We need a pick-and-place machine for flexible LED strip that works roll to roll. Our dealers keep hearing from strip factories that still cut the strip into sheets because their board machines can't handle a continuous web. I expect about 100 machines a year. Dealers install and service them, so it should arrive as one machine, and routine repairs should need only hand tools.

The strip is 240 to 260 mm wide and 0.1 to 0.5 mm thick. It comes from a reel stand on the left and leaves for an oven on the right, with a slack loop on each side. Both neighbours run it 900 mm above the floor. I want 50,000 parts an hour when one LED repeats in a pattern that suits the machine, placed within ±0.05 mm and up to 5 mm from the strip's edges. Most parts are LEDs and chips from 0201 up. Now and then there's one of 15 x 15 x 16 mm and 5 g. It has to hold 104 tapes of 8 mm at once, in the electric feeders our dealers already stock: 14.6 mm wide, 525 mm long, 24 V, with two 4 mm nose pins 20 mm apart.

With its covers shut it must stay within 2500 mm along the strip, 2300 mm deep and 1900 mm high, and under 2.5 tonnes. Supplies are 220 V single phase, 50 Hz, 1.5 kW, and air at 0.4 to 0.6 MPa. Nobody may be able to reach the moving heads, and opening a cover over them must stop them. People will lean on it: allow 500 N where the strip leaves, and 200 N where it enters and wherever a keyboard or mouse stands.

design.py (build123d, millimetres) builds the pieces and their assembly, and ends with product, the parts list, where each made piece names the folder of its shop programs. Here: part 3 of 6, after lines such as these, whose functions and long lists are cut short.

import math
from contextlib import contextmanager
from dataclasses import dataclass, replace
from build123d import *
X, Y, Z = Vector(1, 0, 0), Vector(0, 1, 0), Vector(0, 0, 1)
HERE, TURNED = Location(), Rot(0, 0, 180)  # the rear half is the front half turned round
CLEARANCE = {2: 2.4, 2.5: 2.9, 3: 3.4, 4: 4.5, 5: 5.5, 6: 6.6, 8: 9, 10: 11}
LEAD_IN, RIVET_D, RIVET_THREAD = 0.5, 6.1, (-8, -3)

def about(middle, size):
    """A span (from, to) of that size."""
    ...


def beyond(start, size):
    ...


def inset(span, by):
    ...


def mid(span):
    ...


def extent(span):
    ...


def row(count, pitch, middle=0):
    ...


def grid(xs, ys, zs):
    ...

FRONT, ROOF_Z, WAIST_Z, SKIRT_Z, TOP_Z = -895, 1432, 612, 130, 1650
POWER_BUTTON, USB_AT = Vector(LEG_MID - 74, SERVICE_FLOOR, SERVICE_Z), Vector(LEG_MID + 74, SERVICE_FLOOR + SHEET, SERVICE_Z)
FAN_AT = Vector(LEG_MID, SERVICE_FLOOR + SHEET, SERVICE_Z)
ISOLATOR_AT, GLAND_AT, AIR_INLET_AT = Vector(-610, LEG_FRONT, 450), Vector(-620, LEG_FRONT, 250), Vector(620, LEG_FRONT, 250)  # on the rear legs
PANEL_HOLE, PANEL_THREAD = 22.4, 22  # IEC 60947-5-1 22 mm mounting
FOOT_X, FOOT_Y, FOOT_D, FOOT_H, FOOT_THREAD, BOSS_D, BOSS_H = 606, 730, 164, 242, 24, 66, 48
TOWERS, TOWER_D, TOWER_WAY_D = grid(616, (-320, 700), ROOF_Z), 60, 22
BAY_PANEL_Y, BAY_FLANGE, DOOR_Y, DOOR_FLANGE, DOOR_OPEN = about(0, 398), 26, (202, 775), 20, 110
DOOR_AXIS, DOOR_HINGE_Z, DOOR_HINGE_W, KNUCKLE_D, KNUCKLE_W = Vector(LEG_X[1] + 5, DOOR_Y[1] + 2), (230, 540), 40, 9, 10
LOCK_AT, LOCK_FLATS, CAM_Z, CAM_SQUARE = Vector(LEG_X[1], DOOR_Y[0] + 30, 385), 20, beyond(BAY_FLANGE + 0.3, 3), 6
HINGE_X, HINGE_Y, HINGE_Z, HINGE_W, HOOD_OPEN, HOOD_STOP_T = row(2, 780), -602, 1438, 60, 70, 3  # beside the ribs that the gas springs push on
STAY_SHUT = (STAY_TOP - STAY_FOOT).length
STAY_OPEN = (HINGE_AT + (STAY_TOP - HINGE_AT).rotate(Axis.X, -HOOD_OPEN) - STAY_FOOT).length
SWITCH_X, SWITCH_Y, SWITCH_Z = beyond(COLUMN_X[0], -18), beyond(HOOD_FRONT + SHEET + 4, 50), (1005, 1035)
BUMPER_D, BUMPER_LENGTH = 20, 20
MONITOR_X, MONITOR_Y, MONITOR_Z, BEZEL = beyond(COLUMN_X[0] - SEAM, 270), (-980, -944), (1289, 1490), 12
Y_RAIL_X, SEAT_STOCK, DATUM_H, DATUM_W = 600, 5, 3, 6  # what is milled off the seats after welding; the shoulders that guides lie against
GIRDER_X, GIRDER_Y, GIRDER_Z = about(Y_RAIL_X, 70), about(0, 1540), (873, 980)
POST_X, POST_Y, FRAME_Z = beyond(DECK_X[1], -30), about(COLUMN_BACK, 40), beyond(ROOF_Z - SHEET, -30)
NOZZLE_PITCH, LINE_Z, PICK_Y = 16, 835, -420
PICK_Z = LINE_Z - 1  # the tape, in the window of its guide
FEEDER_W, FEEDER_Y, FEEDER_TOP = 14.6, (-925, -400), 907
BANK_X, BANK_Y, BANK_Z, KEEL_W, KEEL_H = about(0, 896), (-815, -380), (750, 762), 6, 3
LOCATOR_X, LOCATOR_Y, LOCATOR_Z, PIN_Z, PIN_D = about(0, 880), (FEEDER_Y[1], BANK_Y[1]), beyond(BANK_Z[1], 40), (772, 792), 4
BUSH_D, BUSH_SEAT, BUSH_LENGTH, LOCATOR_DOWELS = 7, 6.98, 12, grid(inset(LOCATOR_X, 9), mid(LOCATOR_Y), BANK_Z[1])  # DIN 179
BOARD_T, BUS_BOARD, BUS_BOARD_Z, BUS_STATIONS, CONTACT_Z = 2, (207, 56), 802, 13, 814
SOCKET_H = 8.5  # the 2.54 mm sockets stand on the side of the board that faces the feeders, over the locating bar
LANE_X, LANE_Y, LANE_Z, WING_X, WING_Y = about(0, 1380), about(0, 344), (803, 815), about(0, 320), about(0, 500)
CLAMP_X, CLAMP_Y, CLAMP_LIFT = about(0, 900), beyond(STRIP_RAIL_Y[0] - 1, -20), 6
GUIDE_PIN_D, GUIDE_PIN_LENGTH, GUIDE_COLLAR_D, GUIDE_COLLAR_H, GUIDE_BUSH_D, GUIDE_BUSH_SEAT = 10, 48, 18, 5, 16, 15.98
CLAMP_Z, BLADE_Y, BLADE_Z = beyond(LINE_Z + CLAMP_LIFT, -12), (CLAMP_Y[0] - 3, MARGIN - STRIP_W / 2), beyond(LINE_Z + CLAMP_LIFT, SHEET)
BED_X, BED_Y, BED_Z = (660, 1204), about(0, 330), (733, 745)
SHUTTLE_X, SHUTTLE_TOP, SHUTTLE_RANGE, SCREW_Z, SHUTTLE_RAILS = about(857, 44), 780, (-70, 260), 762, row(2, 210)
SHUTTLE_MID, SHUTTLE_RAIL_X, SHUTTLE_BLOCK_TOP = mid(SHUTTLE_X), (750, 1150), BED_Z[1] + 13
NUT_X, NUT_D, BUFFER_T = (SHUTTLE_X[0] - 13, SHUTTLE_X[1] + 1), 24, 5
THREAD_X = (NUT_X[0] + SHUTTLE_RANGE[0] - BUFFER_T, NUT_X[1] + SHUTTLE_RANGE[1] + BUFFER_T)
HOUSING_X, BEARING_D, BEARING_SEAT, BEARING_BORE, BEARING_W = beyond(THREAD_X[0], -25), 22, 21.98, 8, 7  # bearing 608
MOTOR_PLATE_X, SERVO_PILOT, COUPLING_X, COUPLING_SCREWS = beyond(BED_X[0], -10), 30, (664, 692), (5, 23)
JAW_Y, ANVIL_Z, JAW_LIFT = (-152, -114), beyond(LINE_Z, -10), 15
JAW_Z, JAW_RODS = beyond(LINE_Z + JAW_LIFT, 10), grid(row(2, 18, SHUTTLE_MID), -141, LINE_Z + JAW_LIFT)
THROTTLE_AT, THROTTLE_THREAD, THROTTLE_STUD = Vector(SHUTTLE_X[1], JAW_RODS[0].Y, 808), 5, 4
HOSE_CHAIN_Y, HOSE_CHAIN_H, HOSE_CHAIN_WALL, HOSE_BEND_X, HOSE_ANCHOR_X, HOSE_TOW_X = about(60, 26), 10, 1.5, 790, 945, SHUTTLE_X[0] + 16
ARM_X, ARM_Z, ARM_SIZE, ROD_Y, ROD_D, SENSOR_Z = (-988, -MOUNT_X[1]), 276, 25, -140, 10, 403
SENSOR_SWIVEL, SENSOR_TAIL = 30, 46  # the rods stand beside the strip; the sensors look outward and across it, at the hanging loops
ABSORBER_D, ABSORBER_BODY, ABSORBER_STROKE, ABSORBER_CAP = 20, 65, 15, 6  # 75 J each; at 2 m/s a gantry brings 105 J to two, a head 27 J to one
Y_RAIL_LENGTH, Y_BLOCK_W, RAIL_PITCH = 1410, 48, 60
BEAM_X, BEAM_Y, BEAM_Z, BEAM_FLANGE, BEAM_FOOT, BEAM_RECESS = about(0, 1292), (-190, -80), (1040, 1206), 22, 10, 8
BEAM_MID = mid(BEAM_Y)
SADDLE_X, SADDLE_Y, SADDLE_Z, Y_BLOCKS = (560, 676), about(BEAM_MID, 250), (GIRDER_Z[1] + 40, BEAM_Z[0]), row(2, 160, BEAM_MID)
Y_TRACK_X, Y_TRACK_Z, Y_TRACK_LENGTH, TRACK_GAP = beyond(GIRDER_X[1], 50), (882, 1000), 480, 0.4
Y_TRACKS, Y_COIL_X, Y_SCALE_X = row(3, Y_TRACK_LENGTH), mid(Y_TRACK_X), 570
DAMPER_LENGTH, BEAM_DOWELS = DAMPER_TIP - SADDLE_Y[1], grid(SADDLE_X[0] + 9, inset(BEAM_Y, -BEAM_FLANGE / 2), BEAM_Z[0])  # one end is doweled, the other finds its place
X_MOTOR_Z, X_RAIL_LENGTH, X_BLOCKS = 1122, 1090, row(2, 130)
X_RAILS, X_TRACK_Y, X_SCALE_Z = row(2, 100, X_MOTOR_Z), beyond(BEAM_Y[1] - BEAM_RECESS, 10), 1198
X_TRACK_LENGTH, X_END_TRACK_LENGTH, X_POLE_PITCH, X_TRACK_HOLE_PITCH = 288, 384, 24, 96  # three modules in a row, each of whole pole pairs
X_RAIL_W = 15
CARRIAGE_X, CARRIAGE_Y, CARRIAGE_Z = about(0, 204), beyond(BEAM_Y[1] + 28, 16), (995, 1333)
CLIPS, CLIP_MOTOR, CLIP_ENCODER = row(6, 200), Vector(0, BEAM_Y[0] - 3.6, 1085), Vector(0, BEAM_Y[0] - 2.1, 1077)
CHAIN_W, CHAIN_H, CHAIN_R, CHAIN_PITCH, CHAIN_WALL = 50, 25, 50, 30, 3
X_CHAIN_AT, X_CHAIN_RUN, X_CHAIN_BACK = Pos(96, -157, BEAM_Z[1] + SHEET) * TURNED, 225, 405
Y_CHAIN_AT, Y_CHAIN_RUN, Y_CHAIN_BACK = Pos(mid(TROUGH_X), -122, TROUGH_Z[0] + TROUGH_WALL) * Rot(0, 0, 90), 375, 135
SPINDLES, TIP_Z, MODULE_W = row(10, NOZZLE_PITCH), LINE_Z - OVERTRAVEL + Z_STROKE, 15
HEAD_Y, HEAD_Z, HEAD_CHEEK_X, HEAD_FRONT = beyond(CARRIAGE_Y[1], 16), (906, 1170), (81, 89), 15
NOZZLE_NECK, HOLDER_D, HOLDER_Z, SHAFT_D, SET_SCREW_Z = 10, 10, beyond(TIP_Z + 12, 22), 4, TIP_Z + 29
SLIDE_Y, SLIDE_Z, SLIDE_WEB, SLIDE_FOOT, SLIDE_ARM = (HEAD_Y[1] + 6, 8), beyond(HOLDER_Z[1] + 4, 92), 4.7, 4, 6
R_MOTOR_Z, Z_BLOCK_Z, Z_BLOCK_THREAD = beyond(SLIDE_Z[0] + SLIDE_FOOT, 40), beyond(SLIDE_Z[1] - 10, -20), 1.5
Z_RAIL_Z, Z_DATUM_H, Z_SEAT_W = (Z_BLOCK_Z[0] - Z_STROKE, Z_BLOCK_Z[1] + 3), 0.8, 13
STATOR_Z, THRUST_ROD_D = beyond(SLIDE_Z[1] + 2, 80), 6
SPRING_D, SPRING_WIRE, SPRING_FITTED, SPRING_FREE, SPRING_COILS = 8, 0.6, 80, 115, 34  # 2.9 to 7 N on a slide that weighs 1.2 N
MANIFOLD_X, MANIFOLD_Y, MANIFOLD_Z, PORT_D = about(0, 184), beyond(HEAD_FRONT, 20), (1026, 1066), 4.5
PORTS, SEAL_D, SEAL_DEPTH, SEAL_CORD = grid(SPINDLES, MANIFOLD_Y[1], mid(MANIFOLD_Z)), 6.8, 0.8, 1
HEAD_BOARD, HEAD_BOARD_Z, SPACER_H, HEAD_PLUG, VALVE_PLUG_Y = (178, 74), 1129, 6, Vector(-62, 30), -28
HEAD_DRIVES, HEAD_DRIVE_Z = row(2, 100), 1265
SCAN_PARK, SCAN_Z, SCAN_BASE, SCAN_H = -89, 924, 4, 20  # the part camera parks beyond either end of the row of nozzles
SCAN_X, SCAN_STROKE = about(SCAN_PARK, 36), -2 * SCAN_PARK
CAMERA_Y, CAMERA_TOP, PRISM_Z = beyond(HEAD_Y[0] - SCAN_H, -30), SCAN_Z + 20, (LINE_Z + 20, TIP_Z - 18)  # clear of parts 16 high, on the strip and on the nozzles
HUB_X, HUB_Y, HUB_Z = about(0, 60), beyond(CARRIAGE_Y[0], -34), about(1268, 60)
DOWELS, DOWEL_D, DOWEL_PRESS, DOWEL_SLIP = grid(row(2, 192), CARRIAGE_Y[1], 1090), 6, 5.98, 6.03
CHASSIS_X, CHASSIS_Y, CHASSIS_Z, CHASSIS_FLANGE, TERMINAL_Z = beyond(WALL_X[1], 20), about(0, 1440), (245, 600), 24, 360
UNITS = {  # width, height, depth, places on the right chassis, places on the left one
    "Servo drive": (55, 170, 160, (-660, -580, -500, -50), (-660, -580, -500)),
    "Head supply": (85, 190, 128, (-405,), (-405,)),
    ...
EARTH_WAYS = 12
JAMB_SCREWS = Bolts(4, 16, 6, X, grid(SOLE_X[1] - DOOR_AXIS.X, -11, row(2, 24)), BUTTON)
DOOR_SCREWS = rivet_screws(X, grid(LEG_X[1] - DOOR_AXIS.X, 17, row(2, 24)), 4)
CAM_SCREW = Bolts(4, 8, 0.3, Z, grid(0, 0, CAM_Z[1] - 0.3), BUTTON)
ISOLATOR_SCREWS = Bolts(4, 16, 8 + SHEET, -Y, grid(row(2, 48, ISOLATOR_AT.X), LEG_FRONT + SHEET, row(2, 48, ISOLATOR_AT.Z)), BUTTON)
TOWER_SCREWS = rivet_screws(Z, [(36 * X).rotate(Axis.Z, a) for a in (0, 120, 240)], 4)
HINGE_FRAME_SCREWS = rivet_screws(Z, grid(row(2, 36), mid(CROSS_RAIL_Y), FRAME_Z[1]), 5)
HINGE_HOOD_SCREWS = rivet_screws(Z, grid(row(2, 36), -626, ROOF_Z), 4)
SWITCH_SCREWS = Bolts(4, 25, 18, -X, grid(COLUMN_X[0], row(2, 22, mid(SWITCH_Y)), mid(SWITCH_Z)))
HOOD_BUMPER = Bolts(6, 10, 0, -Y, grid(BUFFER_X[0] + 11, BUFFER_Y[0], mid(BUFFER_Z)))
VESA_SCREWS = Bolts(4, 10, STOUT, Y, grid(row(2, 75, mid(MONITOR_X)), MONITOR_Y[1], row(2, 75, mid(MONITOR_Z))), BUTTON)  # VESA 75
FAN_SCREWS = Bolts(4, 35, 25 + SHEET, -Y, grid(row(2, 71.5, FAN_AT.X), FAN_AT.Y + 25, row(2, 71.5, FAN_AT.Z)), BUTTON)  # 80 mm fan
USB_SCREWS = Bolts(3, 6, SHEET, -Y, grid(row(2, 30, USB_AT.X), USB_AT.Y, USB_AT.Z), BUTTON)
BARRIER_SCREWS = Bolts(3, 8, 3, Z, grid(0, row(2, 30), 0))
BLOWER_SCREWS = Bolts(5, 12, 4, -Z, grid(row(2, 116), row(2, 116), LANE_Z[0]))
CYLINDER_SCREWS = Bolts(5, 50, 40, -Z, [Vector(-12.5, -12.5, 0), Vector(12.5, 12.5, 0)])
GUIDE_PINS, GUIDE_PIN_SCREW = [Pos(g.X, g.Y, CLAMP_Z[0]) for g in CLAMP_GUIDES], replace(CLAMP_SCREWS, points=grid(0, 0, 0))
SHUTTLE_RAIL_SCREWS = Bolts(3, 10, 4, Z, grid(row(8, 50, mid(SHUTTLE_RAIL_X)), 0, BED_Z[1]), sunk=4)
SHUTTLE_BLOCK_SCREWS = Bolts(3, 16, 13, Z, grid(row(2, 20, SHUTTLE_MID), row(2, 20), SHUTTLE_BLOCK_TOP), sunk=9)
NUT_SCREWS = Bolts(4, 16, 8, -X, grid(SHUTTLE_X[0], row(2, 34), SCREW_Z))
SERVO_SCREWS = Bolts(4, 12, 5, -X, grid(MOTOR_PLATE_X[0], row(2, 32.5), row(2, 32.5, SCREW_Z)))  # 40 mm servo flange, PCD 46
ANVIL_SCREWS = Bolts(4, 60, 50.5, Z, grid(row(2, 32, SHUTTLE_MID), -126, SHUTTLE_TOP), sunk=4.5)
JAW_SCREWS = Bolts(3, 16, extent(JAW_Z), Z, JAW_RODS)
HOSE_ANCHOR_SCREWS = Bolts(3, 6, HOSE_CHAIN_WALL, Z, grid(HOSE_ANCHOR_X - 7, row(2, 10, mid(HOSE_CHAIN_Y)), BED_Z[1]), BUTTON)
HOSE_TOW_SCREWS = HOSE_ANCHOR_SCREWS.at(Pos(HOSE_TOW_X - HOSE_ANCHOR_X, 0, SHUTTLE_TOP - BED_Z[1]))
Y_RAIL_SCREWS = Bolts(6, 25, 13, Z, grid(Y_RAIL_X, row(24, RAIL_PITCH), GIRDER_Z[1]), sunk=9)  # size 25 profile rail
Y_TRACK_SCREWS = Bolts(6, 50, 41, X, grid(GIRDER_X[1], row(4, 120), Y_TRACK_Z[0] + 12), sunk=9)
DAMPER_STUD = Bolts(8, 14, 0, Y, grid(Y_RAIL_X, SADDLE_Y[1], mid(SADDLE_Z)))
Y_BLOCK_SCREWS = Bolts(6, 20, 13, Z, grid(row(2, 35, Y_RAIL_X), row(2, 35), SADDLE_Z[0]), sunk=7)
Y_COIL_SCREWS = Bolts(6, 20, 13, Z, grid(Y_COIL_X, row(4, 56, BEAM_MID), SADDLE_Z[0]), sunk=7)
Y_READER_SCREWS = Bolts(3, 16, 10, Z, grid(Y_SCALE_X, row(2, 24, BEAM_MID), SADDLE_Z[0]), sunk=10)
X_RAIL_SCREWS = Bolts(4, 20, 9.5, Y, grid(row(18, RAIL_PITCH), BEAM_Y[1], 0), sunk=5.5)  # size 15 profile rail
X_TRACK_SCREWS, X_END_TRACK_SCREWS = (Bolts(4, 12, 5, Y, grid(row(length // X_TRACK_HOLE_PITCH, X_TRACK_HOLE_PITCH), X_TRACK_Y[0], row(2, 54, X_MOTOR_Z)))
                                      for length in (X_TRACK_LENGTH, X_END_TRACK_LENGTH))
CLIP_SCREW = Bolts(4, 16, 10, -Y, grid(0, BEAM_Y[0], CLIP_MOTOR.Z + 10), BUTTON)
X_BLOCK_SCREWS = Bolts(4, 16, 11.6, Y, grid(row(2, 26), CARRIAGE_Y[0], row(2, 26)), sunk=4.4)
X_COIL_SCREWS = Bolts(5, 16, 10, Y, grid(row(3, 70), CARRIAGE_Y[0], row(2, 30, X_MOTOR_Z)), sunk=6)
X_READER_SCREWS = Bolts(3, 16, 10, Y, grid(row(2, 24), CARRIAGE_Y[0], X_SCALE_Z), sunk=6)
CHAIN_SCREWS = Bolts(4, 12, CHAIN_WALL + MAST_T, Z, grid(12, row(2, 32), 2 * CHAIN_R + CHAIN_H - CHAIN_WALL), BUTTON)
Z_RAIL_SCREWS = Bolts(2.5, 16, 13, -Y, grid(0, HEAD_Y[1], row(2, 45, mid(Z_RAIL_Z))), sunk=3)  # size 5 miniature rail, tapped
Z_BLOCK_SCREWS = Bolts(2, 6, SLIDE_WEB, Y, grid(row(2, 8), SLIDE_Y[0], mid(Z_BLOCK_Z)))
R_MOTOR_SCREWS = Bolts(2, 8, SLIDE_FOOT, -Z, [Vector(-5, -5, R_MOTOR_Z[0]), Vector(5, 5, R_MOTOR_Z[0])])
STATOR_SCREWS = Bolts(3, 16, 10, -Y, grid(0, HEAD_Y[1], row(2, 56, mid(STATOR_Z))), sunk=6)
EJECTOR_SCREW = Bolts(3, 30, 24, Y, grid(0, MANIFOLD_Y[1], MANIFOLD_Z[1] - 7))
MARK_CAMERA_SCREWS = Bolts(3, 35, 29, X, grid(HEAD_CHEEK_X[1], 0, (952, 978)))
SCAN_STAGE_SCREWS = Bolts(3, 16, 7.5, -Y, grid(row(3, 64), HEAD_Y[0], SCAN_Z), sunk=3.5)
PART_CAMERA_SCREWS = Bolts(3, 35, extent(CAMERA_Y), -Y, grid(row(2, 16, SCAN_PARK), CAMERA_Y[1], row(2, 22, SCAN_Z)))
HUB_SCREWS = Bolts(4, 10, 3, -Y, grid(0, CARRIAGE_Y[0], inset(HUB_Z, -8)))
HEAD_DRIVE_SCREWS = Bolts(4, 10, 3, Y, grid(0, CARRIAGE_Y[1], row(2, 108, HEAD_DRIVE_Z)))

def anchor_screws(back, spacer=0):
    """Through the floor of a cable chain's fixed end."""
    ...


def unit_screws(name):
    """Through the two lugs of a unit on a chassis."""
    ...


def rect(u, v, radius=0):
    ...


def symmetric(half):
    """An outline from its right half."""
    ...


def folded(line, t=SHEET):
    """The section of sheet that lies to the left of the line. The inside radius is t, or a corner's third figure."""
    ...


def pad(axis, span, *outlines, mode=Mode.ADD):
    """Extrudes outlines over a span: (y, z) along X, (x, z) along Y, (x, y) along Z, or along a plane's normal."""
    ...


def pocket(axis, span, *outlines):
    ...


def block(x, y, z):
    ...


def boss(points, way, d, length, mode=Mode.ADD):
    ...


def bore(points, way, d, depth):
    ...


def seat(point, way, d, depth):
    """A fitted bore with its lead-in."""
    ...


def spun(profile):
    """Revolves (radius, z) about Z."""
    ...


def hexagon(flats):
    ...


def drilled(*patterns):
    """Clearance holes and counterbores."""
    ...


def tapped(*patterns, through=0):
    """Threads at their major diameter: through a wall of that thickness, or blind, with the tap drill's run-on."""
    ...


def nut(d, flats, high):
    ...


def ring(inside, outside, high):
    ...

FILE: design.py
def make_foot_nut():
    return nut(FOOT_THREAD, 36, 21.5)


def make_set_screw():
    with BuildPart() as p:
        spun([(0, -3), (1.1, -3), (1.5, -2.6), (1.5, 0), (0, 0)])
        pocket(Z, (-1.5, 0), hexagon(1.5))
    return p.part


def make_absorber_nut():
    return nut(ABSORBER_D, 24, 6)


def dowel(d, length):
    r = d / 2
    with BuildPart() as p:
        spun([(0, 0), (r - LEAD_IN, 0), (r, LEAD_IN), (r, length - LEAD_IN), (r - LEAD_IN, length), (0, length)])
    return p.part


def make_dowel():
    return dowel(DOWEL_D, 20)


def make_guide_pin():
    """Its collar bears on the clamp bar. The screw is tightened once the pin stands in its bush, which so sets the pins' distance."""
    r, collar = GUIDE_PIN_D / 2, GUIDE_COLLAR_D / 2
    with BuildPart() as p:
        spun([(0, -GUIDE_PIN_LENGTH), (r - LEAD_IN, -GUIDE_PIN_LENGTH), (r, LEAD_IN - GUIDE_PIN_LENGTH), (r, -GUIDE_COLLAR_H), (collar, -GUIDE_COLLAR_H), (collar, 0), (0, 0)])
        tapped(GUIDE_PIN_SCREW)
    return p.part


def bush(inside, outside, length):
    with BuildPart() as p:
        add(dowel(outside, length))
        seat((0, 0, 0), Z, inside, length)
    return p.part


def make_guide_bush():
    return bush(GUIDE_PIN_D + 0.04, GUIDE_BUSH_D, 30)


def make_feeder_bush():
    return bush(PIN_D, BUSH_D, BUSH_LENGTH)


def make_board_spacer():
    return ring(3.2, 6, SPACER_H)


def make_earth_lug():
    return ring(5.3, 18, 1)


def make_stay_pin():
    with BuildPart() as p:
        spun([(0, -9.5), (2.5, -9.5), (2.5, 0), (3, 0), (3, 20), (5, 20), (5, 24.5), (0, 24.5)])
        pocket(Z, (22, 24.5), hexagon(3))
    return p.part


# ---------------------------------------------------------------- bought: cabinet fittings
def make_levelling_foot():
    r, stud = FOOT_D / 2, FOOT_THREAD / 2
    with BuildPart() as p:
        spun([(0, 7), (r, 7), (r, 17, 3), (68, 21, 20), (20, 47), (18, 54), (stud, 54), (stud, FOOT_H), (0, FOOT_H)])
        pad(Z, (54, 70), hexagon(27))
        bore(grid(row(2, 130), 0, 0), Z, 13, 50)
    return p.part


def make_foot_pad():
    with BuildPart() as p:
        boss((0, 0, 0), Z, FOOT_D - 4, 7)
    return p.part


def make_fixed_leaf():
    axis = Vector(-HINGE_W / 2, HINGE_Y, HINGE_Z)
    with BuildPart() as p:
        pad(Z, beyond(FRAME_Z[1], 5), rect(about(0, HINGE_W), (HINGE_Y + 6, -565)))
        for x in (0, HINGE_W - 15):
            boss(axis + X * x, X, 10, 15)
            block(beyond(axis.X + x, 15), beyond(HINGE_Y, 12), (ROOF_Z + 1.5, HINGE_Z))
        boss(axis, X, 5, HINGE_W)
        drilled(HINGE_FRAME_SCREWS)
    return p.part


def make_hood_leaf():
    x = about(0, HINGE_W - 30.2)
    with BuildPart() as p:
        pad(Z, beyond(ROOF_Z, 4), rect(about(0, HINGE_W), (-640, HINGE_Y - 6)))
        boss((x[0], HINGE_Y, HINGE_Z), X, 10, extent(x))
        block(x, beyond(HINGE_Y, -12), (ROOF_Z + 1.5, HINGE_Z))
        bore((x[0], HINGE_Y, HINGE_Z), X, 5.1, extent(x))
        drilled(HINGE_HOOD_SCREWS)
    return p.part


def make_jamb_leaf():
    """Its heels stop the open door."""
    z, heel = about(0, DOOR_HINGE_W), [tuple(Vector(-1, y).rotate(Axis.Z, -DOOR_OPEN))[:2] for y in (0, 9)]
    with BuildPart() as p:
        pad(X, beyond(-1, -JAMB_SCREWS.grip), rect((-21, -5), z, 1))
        for end in (z[0], z[1] - KNUCKLE_W):
            boss((0, 0, end), Z, KNUCKLE_D, KNUCKLE_W)
            pad(Z, beyond(end, KNUCKLE_W), [*heel, (-1, -6.5), (-4, -6.5), (-4, 0)])
        boss((0, 0, z[0]), Z, 4, DOOR_HINGE_W)
        drilled(JAMB_SCREWS)
    return p.part


def make_door_leaf():
    z = inset(about(0, DOOR_HINGE_W), KNUCKLE_W + 0.1)
    with BuildPart() as p:
        pad(X, beyond(-1, -DOOR_SCREWS.grip), rect((5, 25), about(0, DOOR_HINGE_W), 1))
        boss((0, 0, z[0]), Z, KNUCKLE_D, extent(z))
        block((-4, -1), (0, 6), z)
        bore((0, 0, z[0]), Z, 4.1, extent(z))
        drilled(DOOR_SCREWS)
    return p.part


def make_stay_tube():
    with BuildPart() as p:
        spun([(0, 4), (4, 4), (4, 10), (7.5, 12), (7.5, 200), (3.05, 200), (3.05, 33 + STAY_OPEN - STAY_SHUT), (6, 33 + STAY_OPEN - STAY_SHUT), (6, 20), (0, 20)])
        boss((-6.9, 0, 0), X, 13, 19.8)
        bore((-6.9, 0, 0), X, 6.1, 19.8)
    return p.part


def make_stay_rod():
    with BuildPart() as p:
        spun([(0, 25), (5.95, 25), (5.95, 33), (3, 33), (3, STAY_SHUT - 4), (0, STAY_SHUT - 4)])
        boss((-12.9, 0, STAY_SHUT), X, 13, 19.8)
        bore((-12.9, 0, STAY_SHUT), X, 6.1, 19.8)
    return p.part


def make_hood_switch():
    with BuildPart() as p:
        pad(X, SWITCH_X, rect(SWITCH_Y, SWITCH_Z, 3))
        drilled(SWITCH_SCREWS)
    return p.part


def make_signal_tower():
    r, high = TOWER_D / 2, TOP_Z - ROOF_Z
    with BuildPart() as p:
        spun([(0, 0), (42, 0), (42, 4), (r, 4), (r, 100), (r - 1, 100), (r - 1, 102), (r, 102), (r, high, 4), (0, high)])
        drilled(TOWER_SCREWS)
    return p.part


def make_monitor():
    with BuildPart() as p:
        pad(Y, MONITOR_Y, rect(MONITOR_X, MONITOR_Z, 2))
        pocket(Y, beyond(MONITOR_Y[0], 4), rect(inset(MONITOR_X, BEZEL - 1.5), inset(MONITOR_Z, BEZEL - 1.5)))
        tapped(VESA_SCREWS, through=8)
    return p.part


def make_screen():
    with BuildPart() as p:
        block(inset(MONITOR_X, BEZEL), beyond(MONITOR_Y[0] + 2, 2), inset(MONITOR_Z, BEZEL))
    return p.part


def panel_part(head, depth):
    """A fitting for a 22 mm panel hole: its head lies below z = 0, its threaded barrel above."""
    with BuildPart() as p:
        spun([*head, (PANEL_THREAD / 2, 0), (PANEL_THREAD / 2, 14), (9, 14), (9, depth), (head[0][0], depth)])
    return p.part


def make_push_button():
    return panel_part([(0, -4), (9, -4), (9, -3), (10.5, -3), (10.5, -5), (12, -5), (14, -2), (14, 0)], 34)


def make_cable_gland():
    return panel_part([(6, -24), (9, -24), (13, -18, 4), (13, -5), (15, -5), (15, 0)], 16)


def make_air_inlet():
    return panel_part([(6, -16), (9, -16), (9, -6), (14, -6), (14, 0)], 26)


def make_door_lock():
    with BuildPart() as p:
        add(panel_part([(5.05, -4), (12, -4), (14, -2), (14, 0)], BAY_FLANGE))
        pocket(Z, (0, BAY_FLANGE), *(rect(beyond(s * LOCK_FLATS / 2, s * 2), about(0, PANEL_THREAD)) for s in (-1, 1)))
    return p.part


def make_lock_spindle():
    with BuildPart() as p:
        spun([(0, -6), (7, -6), (7, -4.05), (5, -4.05), (5, CAM_Z[0]), (0, CAM_Z[0])])
        block(about(0, CAM_SQUARE), about(0, CAM_SQUARE), (CAM_Z[0], CAM_SCREW.points[0].Z))
        pocket(Z, (-6, 0), hexagon(6))
        tapped(CAM_SCREW, through=10)
    return p.part


def make_lock_cam():
    with BuildPart() as p:
        pad(Z, CAM_Z, rect((-9, 45), about(0, 18), 6))
        pocket(Z, CAM_Z, rect(about(0, CAM_SQUARE + 0.1), about(0, CAM_SQUARE + 0.1)))
    return p.part


def make_stop_switch():
    with BuildPart() as p:
        spun([(0, -4), (32, -4), (35, -34), (41, -34), (39, 0), (PANEL_THREAD / 2, 0), (PANEL_THREAD / 2, 14), (10, 14), (10, 42), (0, 42)])
        pocket(Y, about(0, 90), rect(about(0, 46), (-44, -8), 7))
    return p.part


def make_stop_mushroom():
    with BuildPart() as p:
        spun([(0, -33), (22, -30, 5), (22, -20), (12, -17), (12, -7), (29, -7), (29, -4), (0, -4)])
    return p.part


def make_isolator():
    with BuildPart() as p:
        pad(Z, (-8, 0), rect(about(0, 64), about(0, 64), 5))
        spun([(0, -20), (26, -20), (28, -8), (PANEL_THREAD / 2, -8), (PANEL_THREAD / 2, 14), (10, 14), (10, 40), (0, 40)])
        pad(Z, (-34, -20), rect(about(0, 10), about(0, 48), 4))
        drilled(ISOLATOR_SCREWS.at(Plane(ISOLATOR_AT, z_dir=Y).location.inverse()))
    return p.part


def make_fan():
    with BuildPart() as p:
        pad(Y, beyond(FAN_AT.Y, 25), rect(about(FAN_AT.X, 80), about(FAN_AT.Z, 80), 4))
        bore(FAN_AT, Y, 76, 25)
        boss(FAN_AT + Y * 3, Y, 32, 22)
        for angle in (0, 60, 120):
            pad(Plane(FAN_AT, X.rotate(Axis.Y, angle), Y), (21, 25), rect(about(0, 78), about(0, 7)))
        drilled(FAN_SCREWS)
    return p.part


def make_usb_socket():
    with BuildPart() as p:
        pad(Y, beyond(USB_AT.Y, 14), rect(about(USB_AT.X, 40), about(USB_AT.Z, 13), 5))
        pocket(Y, beyond(USB_AT.Y, 9), rect(about(USB_AT.X, 12.5), about(USB_AT.Z, 5.1)))  # USB type A
        tapped(USB_SCREWS, through=6)
    return p.part


# ---------------------------------------------------------------- bought: electrics and air
def chassis_unit(name, fins=0, plugs=0):
    """A cased unit with two lugs, cooling slots in its sides, and plugs on its face."""
    (width, height, depth), back = UNITS[name][:3], CHASSIS_X[1]
    z = beyond(TERMINAL_Z, height)
    with BuildPart() as p:
        block(beyond(back, depth), about(0, width), z)
        block(beyond(back, 3), about(0, min(width, 40)), inset(z, -15))
        if fins:
            pocket(Z, inset(z, 12), *(rect(about(x, 4), about(s * width / 2, 16)) for x in row(fins, 9, back + depth / 2) for s in (-1, 1)))
        if plugs:
            pad(X, beyond(back + depth, 10), *(rect(about(0, 0.6 * width), about(v, 0.6 * height / plugs)) for v in row(plugs, height / plugs, mid(z))))
        drilled(unit_screws(name))
    return p.part


def make_servo_drive():
    return chassis_unit("Servo drive", fins=8, plugs=4)


def make_head_supply():
    return chassis_unit("Head supply", fins=8, plugs=2)


def make_control_supply():
    return chassis_unit("Control supply", fins=8, plugs=2)


def make_terminal_block():
    return chassis_unit("Terminal block", plugs=2)


def make_computer():
    return chassis_unit("Computer", fins=14, plugs=5)


def make_safety_relay():
    return chassis_unit("Safety relay", plugs=4)


def make_contactor():
    return chassis_unit("Contactor", plugs=1)


def make_mains_filter():
    return chassis_unit("Mains filter")


def make_breaker():
    return chassis_unit("Breaker", plugs=1)


def make_valve_island():
    return chassis_unit("Valve island", plugs=4)


def make_dump_valve():
    return chassis_unit("Dump valve", plugs=2)


def make_earth_bar():
    return chassis_unit("Earth bar", plugs=EARTH_WAYS)


def make_air_unit():
    (width, height, depth), back = UNITS["Air unit"][:3], CHASSIS_X[1]
    with BuildPart() as p:
        block(beyond(back, 3), about(0, 30), inset(beyond(TERMINAL_Z, height), -15))
        block(beyond(back, depth), about(0, width), beyond(TERMINAL_Z + 85, 45))
        boss(grid(back + 40, row(2, 52), TERMINAL_Z), Z, 42, 85)
        boss((back + 40, 26, TERMINAL_Z + 130), Z, 34, 40)
        boss((back + depth, 26, TERMINAL_Z + 107), X, 40, 20)
        drilled(unit_screws("Air unit"))
    return p.part


def make_blower():
    top = LANE_Z[0]
    with BuildPart() as p:
        pad(Z, beyond(top, -4), rect(about(0, 134), about(0, 134), 9))
        spun([(0, top - 110), (40, top - 110, 5), (40, top - 60), (66, top - 60, 12), (66, top - 2), (0, top - 2)])
        boss((0, 0, top - 32), X, 32, 95)
        bore((0, 0, top), -Z, 44, 20)
        drilled(BLOWER_SCREWS)
    return p.part


def make_light_barrier():
    with BuildPart() as p:
        block(about(0, 12), about(0, 38), (0, 3))
        block(about(0, 12), about(0, 20), (0, 90))
        bore((-6, 0, 82), X, 6, 1)
        drilled(BARRIER_SCREWS)
    return p.part


def make_loop_sensor():
    """Its lens looks along -X."""
    with BuildPart() as p:
        pad(Y, about(0, 20), rect(about(0, 20), about(0, 28), 3))
        boss((-12, 0, 0), X, 11, 12 + SENSOR_TAIL)
        bore((-12, 0, 0), X, 9, 1)
        bore((0, 0, -14), Z, ROD_D, 28)
        pocket(Z, about(0, 28), rect(about(0, 1.5), (0, 10)))
    return p.part


# ---------------------------------------------------------------- bought: feeder
def make_feeder():
    """The upper pin carries and places its nose, the flatted lower one keeps it upright, and only the heel of its sole lies on the base."""
    (tail, nose), sole, latch, keel, pin, mouth = FEEDER_Y, BANK_Z[1], BANK_Y[0], KEEL_W / 2 - 0.05, PIN_D - 0.04, LOCATOR_Y[1] - 1
    with BuildPart() as p:
        pad(X, about(0, FEEDER_W), [(nose, sole + 0.5), (nose, LINE_Z, 14), (-520, LINE_Z), (-600, 856), (-870, 856), (-890, 874), (tail + 14, 874), (tail, 858), (tail, 771),
                                    (latch - 20, 771), (latch - 8, BANK_Z[0] - 3), (latch + 1, BANK_Z[0] - 3), (latch + 1, BANK_Z[0]), (latch, BANK_Z[0]), (latch, sole),
                                    (latch + 60, sole), (latch + 62, sole + 0.5)])
        pad(X, about(0, 8), [(-770, 850), (-810, FEEDER_TOP), (tail + 22, FEEDER_TOP, 22), (tail + 16, 870), (tail + 30, 870), (tail + 36, FEEDER_TOP - 12, 10), (-816, FEEDER_TOP - 12), (-785, 850)])
        pad(Z, beyond(sole, 0.5 - KEEL_H), symmetric([(keel, latch), (keel, latch + 46), (1, latch + 55)]))
        boss(grid(0, nose, PIN_Z), Y, pin, 11)
        with Locations(*facing(grid(0, nose + 11, PIN_Z), Y)):
            Cone(pin / 2, 0.8, 4, align=(Align.CENTER, Align.CENTER, Align.MIN))
        pocket(Y, LOCATOR_Y, *(rect(about(0, PIN_D), beyond(PIN_Z[0] + s * 1.2, s)) for s in (-1, 1)))
        block(about(0, 10), (nose - 2, mouth), about(CONTACT_Z, 18))
        pocket(Y, beyond(LOCATOR_Y[1], -SOCKET_H - 0.5), rect(about(0, 4), about(CONTACT_Z, 14.5)))
        pocket(Y, beyond(tail, 4), rect(about(0, 9), (775, 848)))
        pocket(Z, (PICK_Z, LINE_Z), rect(about(0, 8.4), about(PICK_Y, 8)))  # pick window for 8 mm EIA-481 tape
        pocket(Z, beyond(PICK_Z, -3.5), rect(about(0, 4.4), about(PICK_Y, 8)))  # room for the tape's pockets
        pad(Y, beyond(tail, 2), *(rect(about(0, 9), about(z, 5)) for z in (783.5, 792)))
        pocket(Plane((0, tail + 7, 866), X, (0, -16, 14)), about(0, 1.6), rect(about(0, 9), about(0, 14)))
    return p.part


def make_film_door():
    with BuildPart() as p:
        block(about(0, 9), beyond(FEEDER_Y[0] + 2, 2), (775, 848))
    return p.part


# ---------------------------------------------------------------- bought: guides, motors and encoders
Y_GUIDE = (Plane((Y_RAIL_X, 0, GIRDER_Z[1]), -X, Y), 23, 22)  # seat, rail width, rail height
X_GUIDE = (Plane((0, BEAM_Y[1], 0), -Z, X), X_RAIL_W, 15)
Z_GUIDE = (Plane((0, HEAD_Y[1], 0), X, Z), 5, 4)
SHUTTLE_GUIDE = (Plane((0, 0, BED_Z[1]), Y, X), 12, 8)
SCAN_GUIDE = (Plane((0, HEAD_Y[0] - SCAN_BASE, SCAN_Z), Z, X), 18, 7)


def rail_section(width, height, play=0):
    side, groove = width / 2 + play, 0.38 * width + play
    return symmetric([(side, 0), (side, 0.4 * height), (groove, 0.6 * height), (side, 0.8 * height), (side, height + play)])


def guide_rail(guide, span):
    pad(guide[0], span, rail_section(*guide[1:]))


def guide_block(guide, span, width, z):
    """A runner block with an end cap and wiper at each end."""
    pad(guide[0], inset(span, extent(span) / 7), rect(about(0, width), z))
    pad(guide[0], span, rect(about(0, 0.94 * width), (z[0], 0.95 * z[1])))
    pocket(guide[0], span, rail_section(*guide[1:], 0.04))


def make_y_rail():
    with BuildPart() as p:
        guide_rail(Y_GUIDE, about(0, Y_RAIL_LENGTH))
        drilled(Y_RAIL_SCREWS)
    return p.part


def make_y_block():
    with BuildPart() as p:
        guide_block(Y_GUIDE, about(0, 84), Y_BLOCK_W, (5.5, 40))
        tapped(Y_BLOCK_SCREWS, through=8)
    return p.part


def make_x_rail():
    with BuildPart() as p:
        guide_rail(X_GUIDE, about(0, X_RAIL_LENGTH))
        drilled(X_RAIL_SCREWS)
    return p.part


def make_x_block():
    with BuildPart() as p:
        guide_block(X_GUIDE, about(0, 61), 34, (4.3, 28))
        tapped(X_BLOCK_SCREWS, through=5)
    return p.part


def make_z_rail():
    with BuildPart() as p:
        guide_rail(Z_GUIDE, Z_RAIL_Z)
        tapped(Z_RAIL_SCREWS, through=4)
    return p.part


def make_z_block():
    with BuildPart() as p:
        guide_block(Z_GUIDE, Z_BLOCK_Z, 12, (1.2, 6))
        tapped(Z_BLOCK_SCREWS, through=Z_BLOCK_THREAD)
    return p.part


def make_shuttle_rail():
    with BuildPart() as p:
        guide_rail(SHUTTLE_GUIDE, SHUTTLE_RAIL_X)
        drilled(SHUTTLE_RAIL_SCREWS)
    return p.part


def make_shuttle_block():
    with BuildPart() as p:
        guide_block(SHUTTLE_GUIDE, SHUTTLE_X, 27, (3, 13))
        tapped(SHUTTLE_BLOCK_SCREWS, through=4)
    return p.part


def make_y_magnet_track():
    """A steel U channel with a row of magnets on each inner face."""
    y, slot = about(0, Y_TRACK_LENGTH - TRACK_GAP), (Y_TRACK_Z[0] + 25, Y_TRACK_Z[1])
    with BuildPart() as p:
        block(Y_TRACK_X, y, Y_TRACK_Z)
        pocket(Y, y, rect(about(Y_COIL_X, 22), slot))
        pad(Z, inset(slot, 5), *(rect(about(m.X, 6), about(m.Y, 26)) for m in grid(row(2, 16, Y_COIL_X), row(16, 30), 0)))
        drilled(Y_TRACK_SCREWS)
    return p.part


def make_y_coil():
    with BuildPart() as p:
        block(about(Y_COIL_X, 30), SADDLE_Y, (Y_TRACK_Z[1] + 2, SADDLE_Z[0]))
        block(about(Y_COIL_X, 8), SADDLE_Y, (Y_TRACK_Z[0] + 28, SADDLE_Z[0]))
        tapped(Y_COIL_SCREWS, through=10)
    return p.part


def flat_track(length, bolts):
    iron = beyond(X_TRACK_Y[0], bolts.grip)
    with BuildPart() as p:
        block(about(0, length - TRACK_GAP), iron, about(X_MOTOR_Z, 64))
        pad(Y, (iron[1], X_TRACK_Y[1]), *(rect(about(x, 20), about(X_MOTOR_Z, 44)) for x in row(length // X_POLE_PITCH, X_POLE_PITCH)))
        drilled(bolts)
    return p.part


def make_x_magnet_track():
    return flat_track(X_TRACK_LENGTH, X_TRACK_SCREWS)


def make_x_end_track():
    return flat_track(X_END_TRACK_LENGTH, X_END_TRACK_SCREWS)


def make_x_coil():
    with BuildPart() as p:
        pad(Y, (X_TRACK_Y[1] + 1, CARRIAGE_Y[0]), rect(about(0, 190), about(X_MOTOR_Z, 60), 4))
        tapped(X_COIL_SCREWS, through=8)
    return p.part


def make_y_scale():
    with BuildPart() as p:
        block(about(Y_SCALE_X, 8), about(0, 1240), beyond(GIRDER_Z[1], 0.4))
    return p.part


def make_y_read_head():
    with BuildPart() as p:
        block(about(Y_SCALE_X, 15), about(BEAM_MID, 36), (GIRDER_Z[1] + 1.2, SADDLE_Z[0]))
        tapped(Y_READER_SCREWS, through=8)
    return p.part


def make_x_scale():
    with BuildPart() as p:
        block(about(0, 940), beyond(BEAM_Y[1], 0.4), about(X_SCALE_Z, 8))
    return p.part


def make_x_read_head():
    with BuildPart() as p:
        block(about(0, 36), (BEAM_Y[1] + 1.2, CARRIAGE_Y[0]), about(X_SCALE_Z, 15))
        tapped(X_READER_SCREWS, through=8)
    return p.part


def make_bumper():
    with BuildPart() as p:
        spun([(0, -HOOD_BUMPER.length), (3, -HOOD_BUMPER.length), (3, 0), (BUMPER_D / 2, 0), (BUMPER_D / 2 - 1, BUMPER_LENGTH, 3), (0, BUMPER_LENGTH)])
    return p.part


def plunger(tip):
    """The outline of a shock absorber from the front of its body to its cap."""
    cap = tip - ABSORBER_CAP
    return [(ABSORBER_D / 2, cap - ABSORBER_STROKE), (3, cap - ABSORBER_STROKE), (3, cap), (8, cap), (8, tip, 1), (0, tip)]


def make_shock_absorber():
    with BuildPart() as p:
        spun([(0, -ABSORBER_BODY), (ABSORBER_D / 2, -ABSORBER_BODY), *plunger(ABSORBER_STROKE + ABSORBER_CAP)])
        pocket(Z, beyond(-ABSORBER_BODY, 5), hexagon(8))
    return p.part


def make_beam_damper():
    stud = DAMPER_STUD.length
    with BuildPart() as p:
        spun([(0, -stud), (4, -stud), (4, 0), (ABSORBER_D / 2, 0), *plunger(DAMPER_LENGTH)])
    return p.part


def make_cable_clip():
    x = about(0, 12)
    with BuildPart() as p:
        pad(X, x, rect(beyond(BEAM_Y[0], -CLIP_SCREW.grip), (CLIP_ENCODER.Z - 6, CLIP_SCREW.points[0].Z + 6), 1))
        pocket(X, x, *(rect(about(BEAM_Y[0], 2 * way), about(at.Z, way), way / 2) for at, way in ((CLIP_MOTOR, 7.2), (CLIP_ENCODER, 4.2))))
        drilled(CLIP_SCREW)
    return p.part


def chain_links(places):
    """Opens the chain between its cross bars, and marks the joints of its side plates."""
    with Locations(*places):
        Box(CHAIN_PITCH - 10, CHAIN_W - 10, CHAIN_H + 6, mode=Mode.SUBTRACT)
        with Locations((0, 0, -CHAIN_H / 2), (0, 0, CHAIN_H / 2)):
            Box(3, CHAIN_W, 14, mode=Mode.SUBTRACT)


def chain_run(run, back):
    """The part of an energy chain that lies in its trough."""
    x = (-back, run + CHAIN_R)
    with BuildPart() as p:
        block(x, about(0, CHAIN_W), (0, CHAIN_H))
        pocket(X, x, rect(about(0, CHAIN_W - 8), (3, CHAIN_H - 3)))
        for end in (beyond(x[0], 24), beyond(x[1], -CHAIN_R)):
            pocket(X, end, rect(about(0, CHAIN_W - 8), (3, CHAIN_H)))
        chain_links([Pos(u, 0, CHAIN_H / 2) for u in range(45 - back, x[1] - 15, CHAIN_PITCH)])
        drilled(anchor_screws(back))
    return p.part


def chain_loop(run):
    top, tip = 2 * CHAIN_R + CHAIN_H, run + CHAIN_R + CHAIN_H / 2
    with BuildPart() as p:
        for wall, width, mode in ((0, CHAIN_W, Mode.ADD), (3, CHAIN_W - 8, Mode.SUBTRACT)):
            r = CHAIN_R - CHAIN_H / 2 + wall
            pad(Y, about(0, width), folded([(0, wall), (tip - wall, wall, r), (tip - wall, top - wall, r), (0, top - wall)], CHAIN_H - 2 * wall), mode=mode)
        pocket(Y, about(0, CHAIN_W), rect((0, tip), (0, CHAIN_H + 0.5)))
        chain_links([*(Pos(u, 0, top - CHAIN_H / 2) for u in range(run - 15, 35, -CHAIN_PITCH)), *(Pos(run, 0, top / 2) * Rot(0, a, 0) * Pos(0, 0, CHAIN_R) for a in (20, 62, 104))])
        pocket(X, (0, 24), rect(about(0, CHAIN_W - 8), (top - CHAIN_H, top - CHAIN_WALL)))
        drilled(CHAIN_SCREWS)
    return p.part


def make_x_chain_run():
    return chain_run(X_CHAIN_RUN, X_CHAIN_BACK)


def make_x_chain_loop():
    return chain_loop(X_CHAIN_RUN)


def make_y_chain_run():
    return chain_run(Y_CHAIN_RUN, Y_CHAIN_BACK)


def make_y_chain_loop():
    return chain_loop(Y_CHAIN_RUN)


def hose_chain(line, z, end, bolts):
    """A length of the shuttle's small energy chain, whose straight part lies on z and ends in an open bracket."""
    wall, inside = HOSE_CHAIN_WALL, inset(HOSE_CHAIN_Y, 3)
    with BuildPart() as p:
        pad(Y, HOSE_CHAIN_Y, folded(line(0), HOSE_CHAIN_H))
        pocket(Y, inside, folded(line(wall), HOSE_CHAIN_H - 2 * wall))
        pocket(Y, inside, rect(beyond(end, -14), (z + wall, z + HOSE_CHAIN_H)))
        pocket(Y, inside, *(rect(about(x, 8), beyond(z, HOSE_CHAIN_H)) for x in range(HOSE_BEND_X + 10, round(end) - 22, 15)))
        pocket(Y, HOSE_CHAIN_Y, rect((BED_X[0], end), (BED_Z[0], min(z, BED_Z[1] + HOSE_CHAIN_H + 0.5))))
        drilled(bolts)
    return p.part


def make_hose_chain_run():
    return hose_chain(lambda by: [(HOSE_BEND_X - 18, BED_Z[1] + by), (HOSE_ANCHOR_X, BED_Z[1] + by)], BED_Z[1], HOSE_ANCHOR_X, HOSE_ANCHOR_SCREWS)


def make_hose_chain_loop():
    low, high = BED_Z[1], SHUTTLE_TOP + HOSE_CHAIN_H
    tip, r = HOSE_BEND_X - (high - low) / 2, (high - low) / 2 - HOSE_CHAIN_H
    return hose_chain(lambda by: [(HOSE_TOW_X, high - by), (tip + by, high - by, r + by), (tip + by, low + by, r + by), (HOSE_TOW_X, low + by)], SHUTTLE_TOP, HOSE_TOW_X, HOSE_TOW_SCREWS)


# ---------------------------------------------------------------- bought: head
def make_z_stator():
    with BuildPart() as p:
        block(about(0, MODULE_W), (HEAD_Y[1], 10), STATOR_Z)
        boss((0, 0, SLIDE_Z[1]), Z, 12, STATOR_Z[0] - SLIDE_Z[1])  # elastomer upper stop
        bore((0, 0, SLIDE_Z[1]), Z, THRUST_ROD_D + 0.6, STATOR_Z[1] - SLIDE_Z[1])
        tapped(STATOR_SCREWS, through=8)
    return p.part

def make_z_thrust_rod():
    low, high = SLIDE_Z[1], STATOR_Z[1] + SPRING_FITTED
    with BuildPart() as p:
        boss((0, 0, low), Z, THRUST_ROD_D, high - low)
        boss((0, 0, low - 5), Z, 3, high - low + 10)
    return p.part


def make_r_motor():
    low, high = R_MOTOR_Z
    with BuildPart() as p:
        pad(Z, R_MOTOR_Z, rect(about(0, MODULE_W), about(0, MODULE_W), 1))
        boss((0, 0, high), Z, 11, 14)  # rotary air union
        boss((0, 0, high + 9), Y, 4, 13)
        bore((0, 0, low), Z, SHAFT_D + 0.06, extent(R_MOTOR_Z) + 11)
        bore((0, 0, low + 7.95), Z, 9.2, 24.1)
        bore((0, 0, high + 9), Y, 2, 13)
        tapped(R_MOTOR_SCREWS, through=5)
    return p.part


def make_r_rotor():
    low, end = R_MOTOR_Z[0], mid(HOLDER_Z)
    with BuildPart() as p:
        spun([(1, end), (SHAFT_D / 2, end), (SHAFT_D / 2, low + 8), (4.4, low + 8), (4.4, low + 32), (SHAFT_D / 2, low + 32), (SHAFT_D / 2, low + 46), (1, low + 46)])
    return p.part


def nozzle(tip):
    """A flange and a spigot over the outline of the tip."""
    top = HOLDER_Z[0] - TIP_Z
    with BuildPart() as p:
        spun([*tip, (6.5, NOZZLE_NECK), (6.5, top), (1.98, top), (1.98, top + 7.5), (1.5, top + 8), (tip[0][0], top + 8)])
    return p.part


def make_nozzle():
    """For LEDs and chips to 0.3 g: 0.06 N at -80 kPa."""
    return nozzle([(0.5, 0), (1, 0), (1, 3), (2, 5), (2, NOZZLE_NECK - 1)])


def make_wide_nozzle():
    """For parts to 15 x 15 and 5 g, which every second spindle can carry: 1.6 N, against 0.45 N at 40 m/s2."""
    return nozzle([(1, 3), (2.5, 1), (2.5, 0), (3.5, 0), (3.5, 3), (2, 5), (2, NOZZLE_NECK)])


def make_ejector():
    back, z = MANIFOLD_Y[1], (1002, 1080)
    with BuildPart() as p:
        pad(X, about(0, MODULE_W), [(back, z[0]), (back + 32, z[0], 2), (back + 32, MANIFOLD_Z[1] - 16, 2), (back + 24, MANIFOLD_Z[1] - 16), (back + 24, z[1], 2), (back, z[1])])
        boss((0, back, mid(MANIFOLD_Z)), -Y, PORT_D - 0.1, 4)
        bore((0, back - 4, mid(MANIFOLD_Z)), Y, 2.5, 14)
        boss((0, back + 20, z[0]), -Z, 8, 6)
        drilled(EJECTOR_SCREW)
    return p.part


def make_port_seal():
    with BuildPart() as p:
        Torus((PORT_D + SEAL_CORD) / 2, SEAL_CORD / 2)
    return p.part


def make_air_fitting():
    with BuildPart() as p:
        boss((0, 0, 0), -Z, 10, 8)
        pad(Z, (0, 14), hexagon(14))
        bore((0, 0, -8), Z, 6, 22)
    return p.part


def make_manifold_plug():
    with BuildPart() as p:
        spun([(0, -8), (5, -8), (5, 0), (7, 0), (7, 3), (0, 3)])
        pocket(Z, (-1, 3), hexagon(5))
    return p.part


def make_mark_camera():
    x = beyond(HEAD_CHEEK_X[1], 29)
    with BuildPart() as p:
        pad(Z, (944, 986), rect(x, about(0, 29), 2))
        boss((mid(x), 0, 944), -Z, 22, 42)
        boss((mid(x), 0, 902), -Z, 32, 10)  # ring light
        bore((mid(x), 0, 892), Z, 16, 8)
        drilled(MARK_CAMERA_SCREWS)
    return p.part


def make_scan_stage():
    x = (SCAN_X[0], SCAN_X[1] + SCAN_STROKE)
    with BuildPart() as p:
        block(inset(x, -4), beyond(HEAD_Y[0], -16), about(SCAN_Z, 32))
        pocket(X, x, rect(beyond(HEAD_Y[0] - SCAN_BASE, -SCAN_H), about(SCAN_Z, 32)))
        guide_rail(SCAN_GUIDE, x)
        drilled(SCAN_STAGE_SCREWS)
    return p.part


def make_scan_slider():
    with BuildPart() as p:
        guide_block(SCAN_GUIDE, SCAN_X, 32, (1, SCAN_H - SCAN_BASE))
        tapped(PART_CAMERA_SCREWS, through=7)
    return p.part


def make_part_camera():
    """A line camera. Its thin prism arm passes under the raised nozzles and looks straight up through a lit slit."""
    with BuildPart() as p:
        pad(X, SCAN_X, [(CAMERA_Y[1], CAMERA_TOP), (CAMERA_Y[0], CAMERA_TOP, 3), (CAMERA_Y[0], PRISM_Z[0], 3), (HEAD_Y[1], PRISM_Z[0]), (HEAD_Y[1], TIP_Z), (CAMERA_Y[1], HEAD_Z[0] - 6)])
        block(about(SCAN_PARK, 10), (HEAD_Y[1], 14), PRISM_Z)
        pocket(Z, beyond(PRISM_Z[1], -0.5), rect(about(SCAN_PARK, 4), about(0, 22)))
        drilled(PART_CAMERA_SCREWS)
    return p.part


def make_camera_hub():
    with BuildPart() as p:
        pad(Y, HUB_Y, rect(HUB_X, HUB_Z, 2))
        block(about(0, 24), beyond(HUB_Y[1], -HUB_SCREWS.grip), inset(HUB_Z, -15))
        drilled(HUB_SCREWS)
    return p.part


def make_head_drive():
    back = CARRIAGE_Y[1]
    with BuildPart() as p:
        block(about(0, 86), beyond(back, 3), about(HEAD_DRIVE_Z, 120))
        block(about(0, 86), beyond(back, 50), about(HEAD_DRIVE_Z, 92))
        pocket(Z, about(HEAD_DRIVE_Z, 92), *(rect(about(x, 5), beyond(back + 50, -10)) for x in row(9, 9)))
        drilled(HEAD_DRIVE_SCREWS)
    return p.part


# ---------------------------------------------------------------- bought: strip transport
def make_clamp_cylinder():
    with BuildPart() as p:
        pad(Z, (-40, 0), rect(about(0, 36), about(0, 36), 3))
        bore((0, 0, -32), Z, 20, 12 + CLAMP_LIFT)
        bore((0, 0, 0), -Z, 10.1, 20)
        drilled(CYLINDER_SCREWS)
    return p.part


def make_clamp_piston():
    top = CLAMP_Z[0] - LANE_Z[0]
    with BuildPart() as p:
        spun([(0, -22), (9.95, -22), (9.95, -14), (5, -14), (5, top), (2.5, top), (2.5, top - 10), (0, top - 10)])
    return p.part


def oval(play=0):
    return rect(about(SHUTTLE_MID, 32 - play), about(JAW_RODS[0].Y, 14 - play), 7 - play / 2)


def make_gripper_cylinder():
    with BuildPart() as p:
        pad(Z, (SHUTTLE_TOP, ANVIL_Z[0]), rect(SHUTTLE_X, JAW_Y, 3))
        pocket(Z, beyond(SHUTTLE_TOP + 6, 10 + JAW_LIFT), oval())
        pocket(Z, (SHUTTLE_TOP, ANVIL_Z[0]), *(rect(about(x, 4), beyond(JAW_Y[0], 2)) for x in row(2, 14, SHUTTLE_MID)))
        bore(JAW_RODS, -Z, 6.1, 50)
        bore(THROTTLE_AT, -X, THROTTLE_THREAD, THROTTLE_STUD + 1.5)
        bore(ANVIL_SCREWS.points, Z, CLEARANCE[4], ANVIL_SCREWS.grip)
    return p.part


def make_gripper_piston():
    low = SHUTTLE_TOP + 8 + JAW_LIFT
    with BuildPart() as p:
        pad(Z, beyond(low, 8), oval(0.1))
        boss(JAW_RODS, -Z, 6, JAW_Z[0] - low)
        tapped(JAW_SCREWS, through=7)
    return p.part


def make_throttle_valve():
    r = THROTTLE_THREAD / 2
    with BuildPart() as p:
        spun([(0, -THROTTLE_STUD), (r, -THROTTLE_STUD), (r, 0), (4, 0), (4, 4), (5, 4), (5, 16), (2, 16), (2, 19), (4, 19), (4, 24, 1), (0, 24)])
        pad(Z, (0, 3), hexagon(9))
    return p.part


def make_ball_screw():
    start = COUPLING_X[1] - 11
    with BuildPart() as p:
        boss((THREAD_X[0], 0, SCREW_Z), X, 12, extent(THREAD_X))
        boss((start, 0, SCREW_Z), X, BEARING_BORE, THREAD_X[1] + BEARING_W + 2 - start)
    return p.part


def make_ball_nut():
    with BuildPart() as p:
        boss((NUT_X[0], 0, SCREW_Z), X, NUT_D - 0.04, extent(NUT_X))
        pad(X, beyond(SHUTTLE_X[0], -NUT_SCREWS.grip), rect(about(0, 44), about(SCREW_Z, 28), 10))
        bore((NUT_X[0], 0, SCREW_Z), X, 12.1, extent(NUT_X))
        drilled(NUT_SCREWS)
    return p.part


def make_bearing_inner_ring():
    return ring(BEARING_BORE, 12.5, BEARING_W)


def make_bearing_outer_ring():
    return ring(13, BEARING_D, BEARING_W)


def make_coupling():
    length = extent(COUPLING_X)
    with BuildPart() as p:
        spun([(BEARING_BORE / 2, 0), (10, 0), (10, 9), *((9.5 if z % 2 else 8, z) for z in range(10, length - 9)), (10, length - 9), (10, length), (BEARING_BORE / 2, length)])
        bore(grid(0, 0, COUPLING_SCREWS), X, 3, 10)
    return p.part


def make_shuttle_servo():
    face = Vector(MOTOR_PLATE_X[0], 0, SCREW_Z)
    with BuildPart() as p:
        pad(X, beyond(face.X, -95), rect(about(0, 40), about(SCREW_Z, 40), 2))
        pocket(X, beyond(face.X - SERVO_SCREWS.grip, -90), *(rect(about(s.Y + math.copysign(2, s.Y), 13), about(s.Z + math.copysign(2, s.Z - SCREW_Z), 13), 3) for s in SERVO_SCREWS.points))
        boss(face, X, SERVO_PILOT - 0.04, 2.5)
        bore(face + X * 3, -X, BEARING_BORE + 0.1, 73)
        bore(face - X * 14.95, -X, 19, 40.1)
        drilled(SERVO_SCREWS)
    return p.part


def make_servo_rotor():
    face = Vector(MOTOR_PLATE_X[0], 0, SCREW_Z)
    with BuildPart() as p:
        boss(face + X * 25, -X, BEARING_BORE, 93)
        boss(face - X * 15, -X, 18, 40)
    return p.part


# ---------------------------------------------------------------- putting it together
PLACES, BODIES, JOINS, BENCHES, SCREWS = {}, {"frame": []}, [], [[]], {}
SIDES = {"front": HERE, "rear": TURNED}


def facing(points, way):
    return [Plane(Vector(p), z_dir=way).location for p in points]


def spots(xs=0, ys=0, zs=0):
    return [Pos(p) for p in grid(xs, ys, zs)]


def join(how, first, *others):
    JOINS.extend([first, other, how] for other in others)
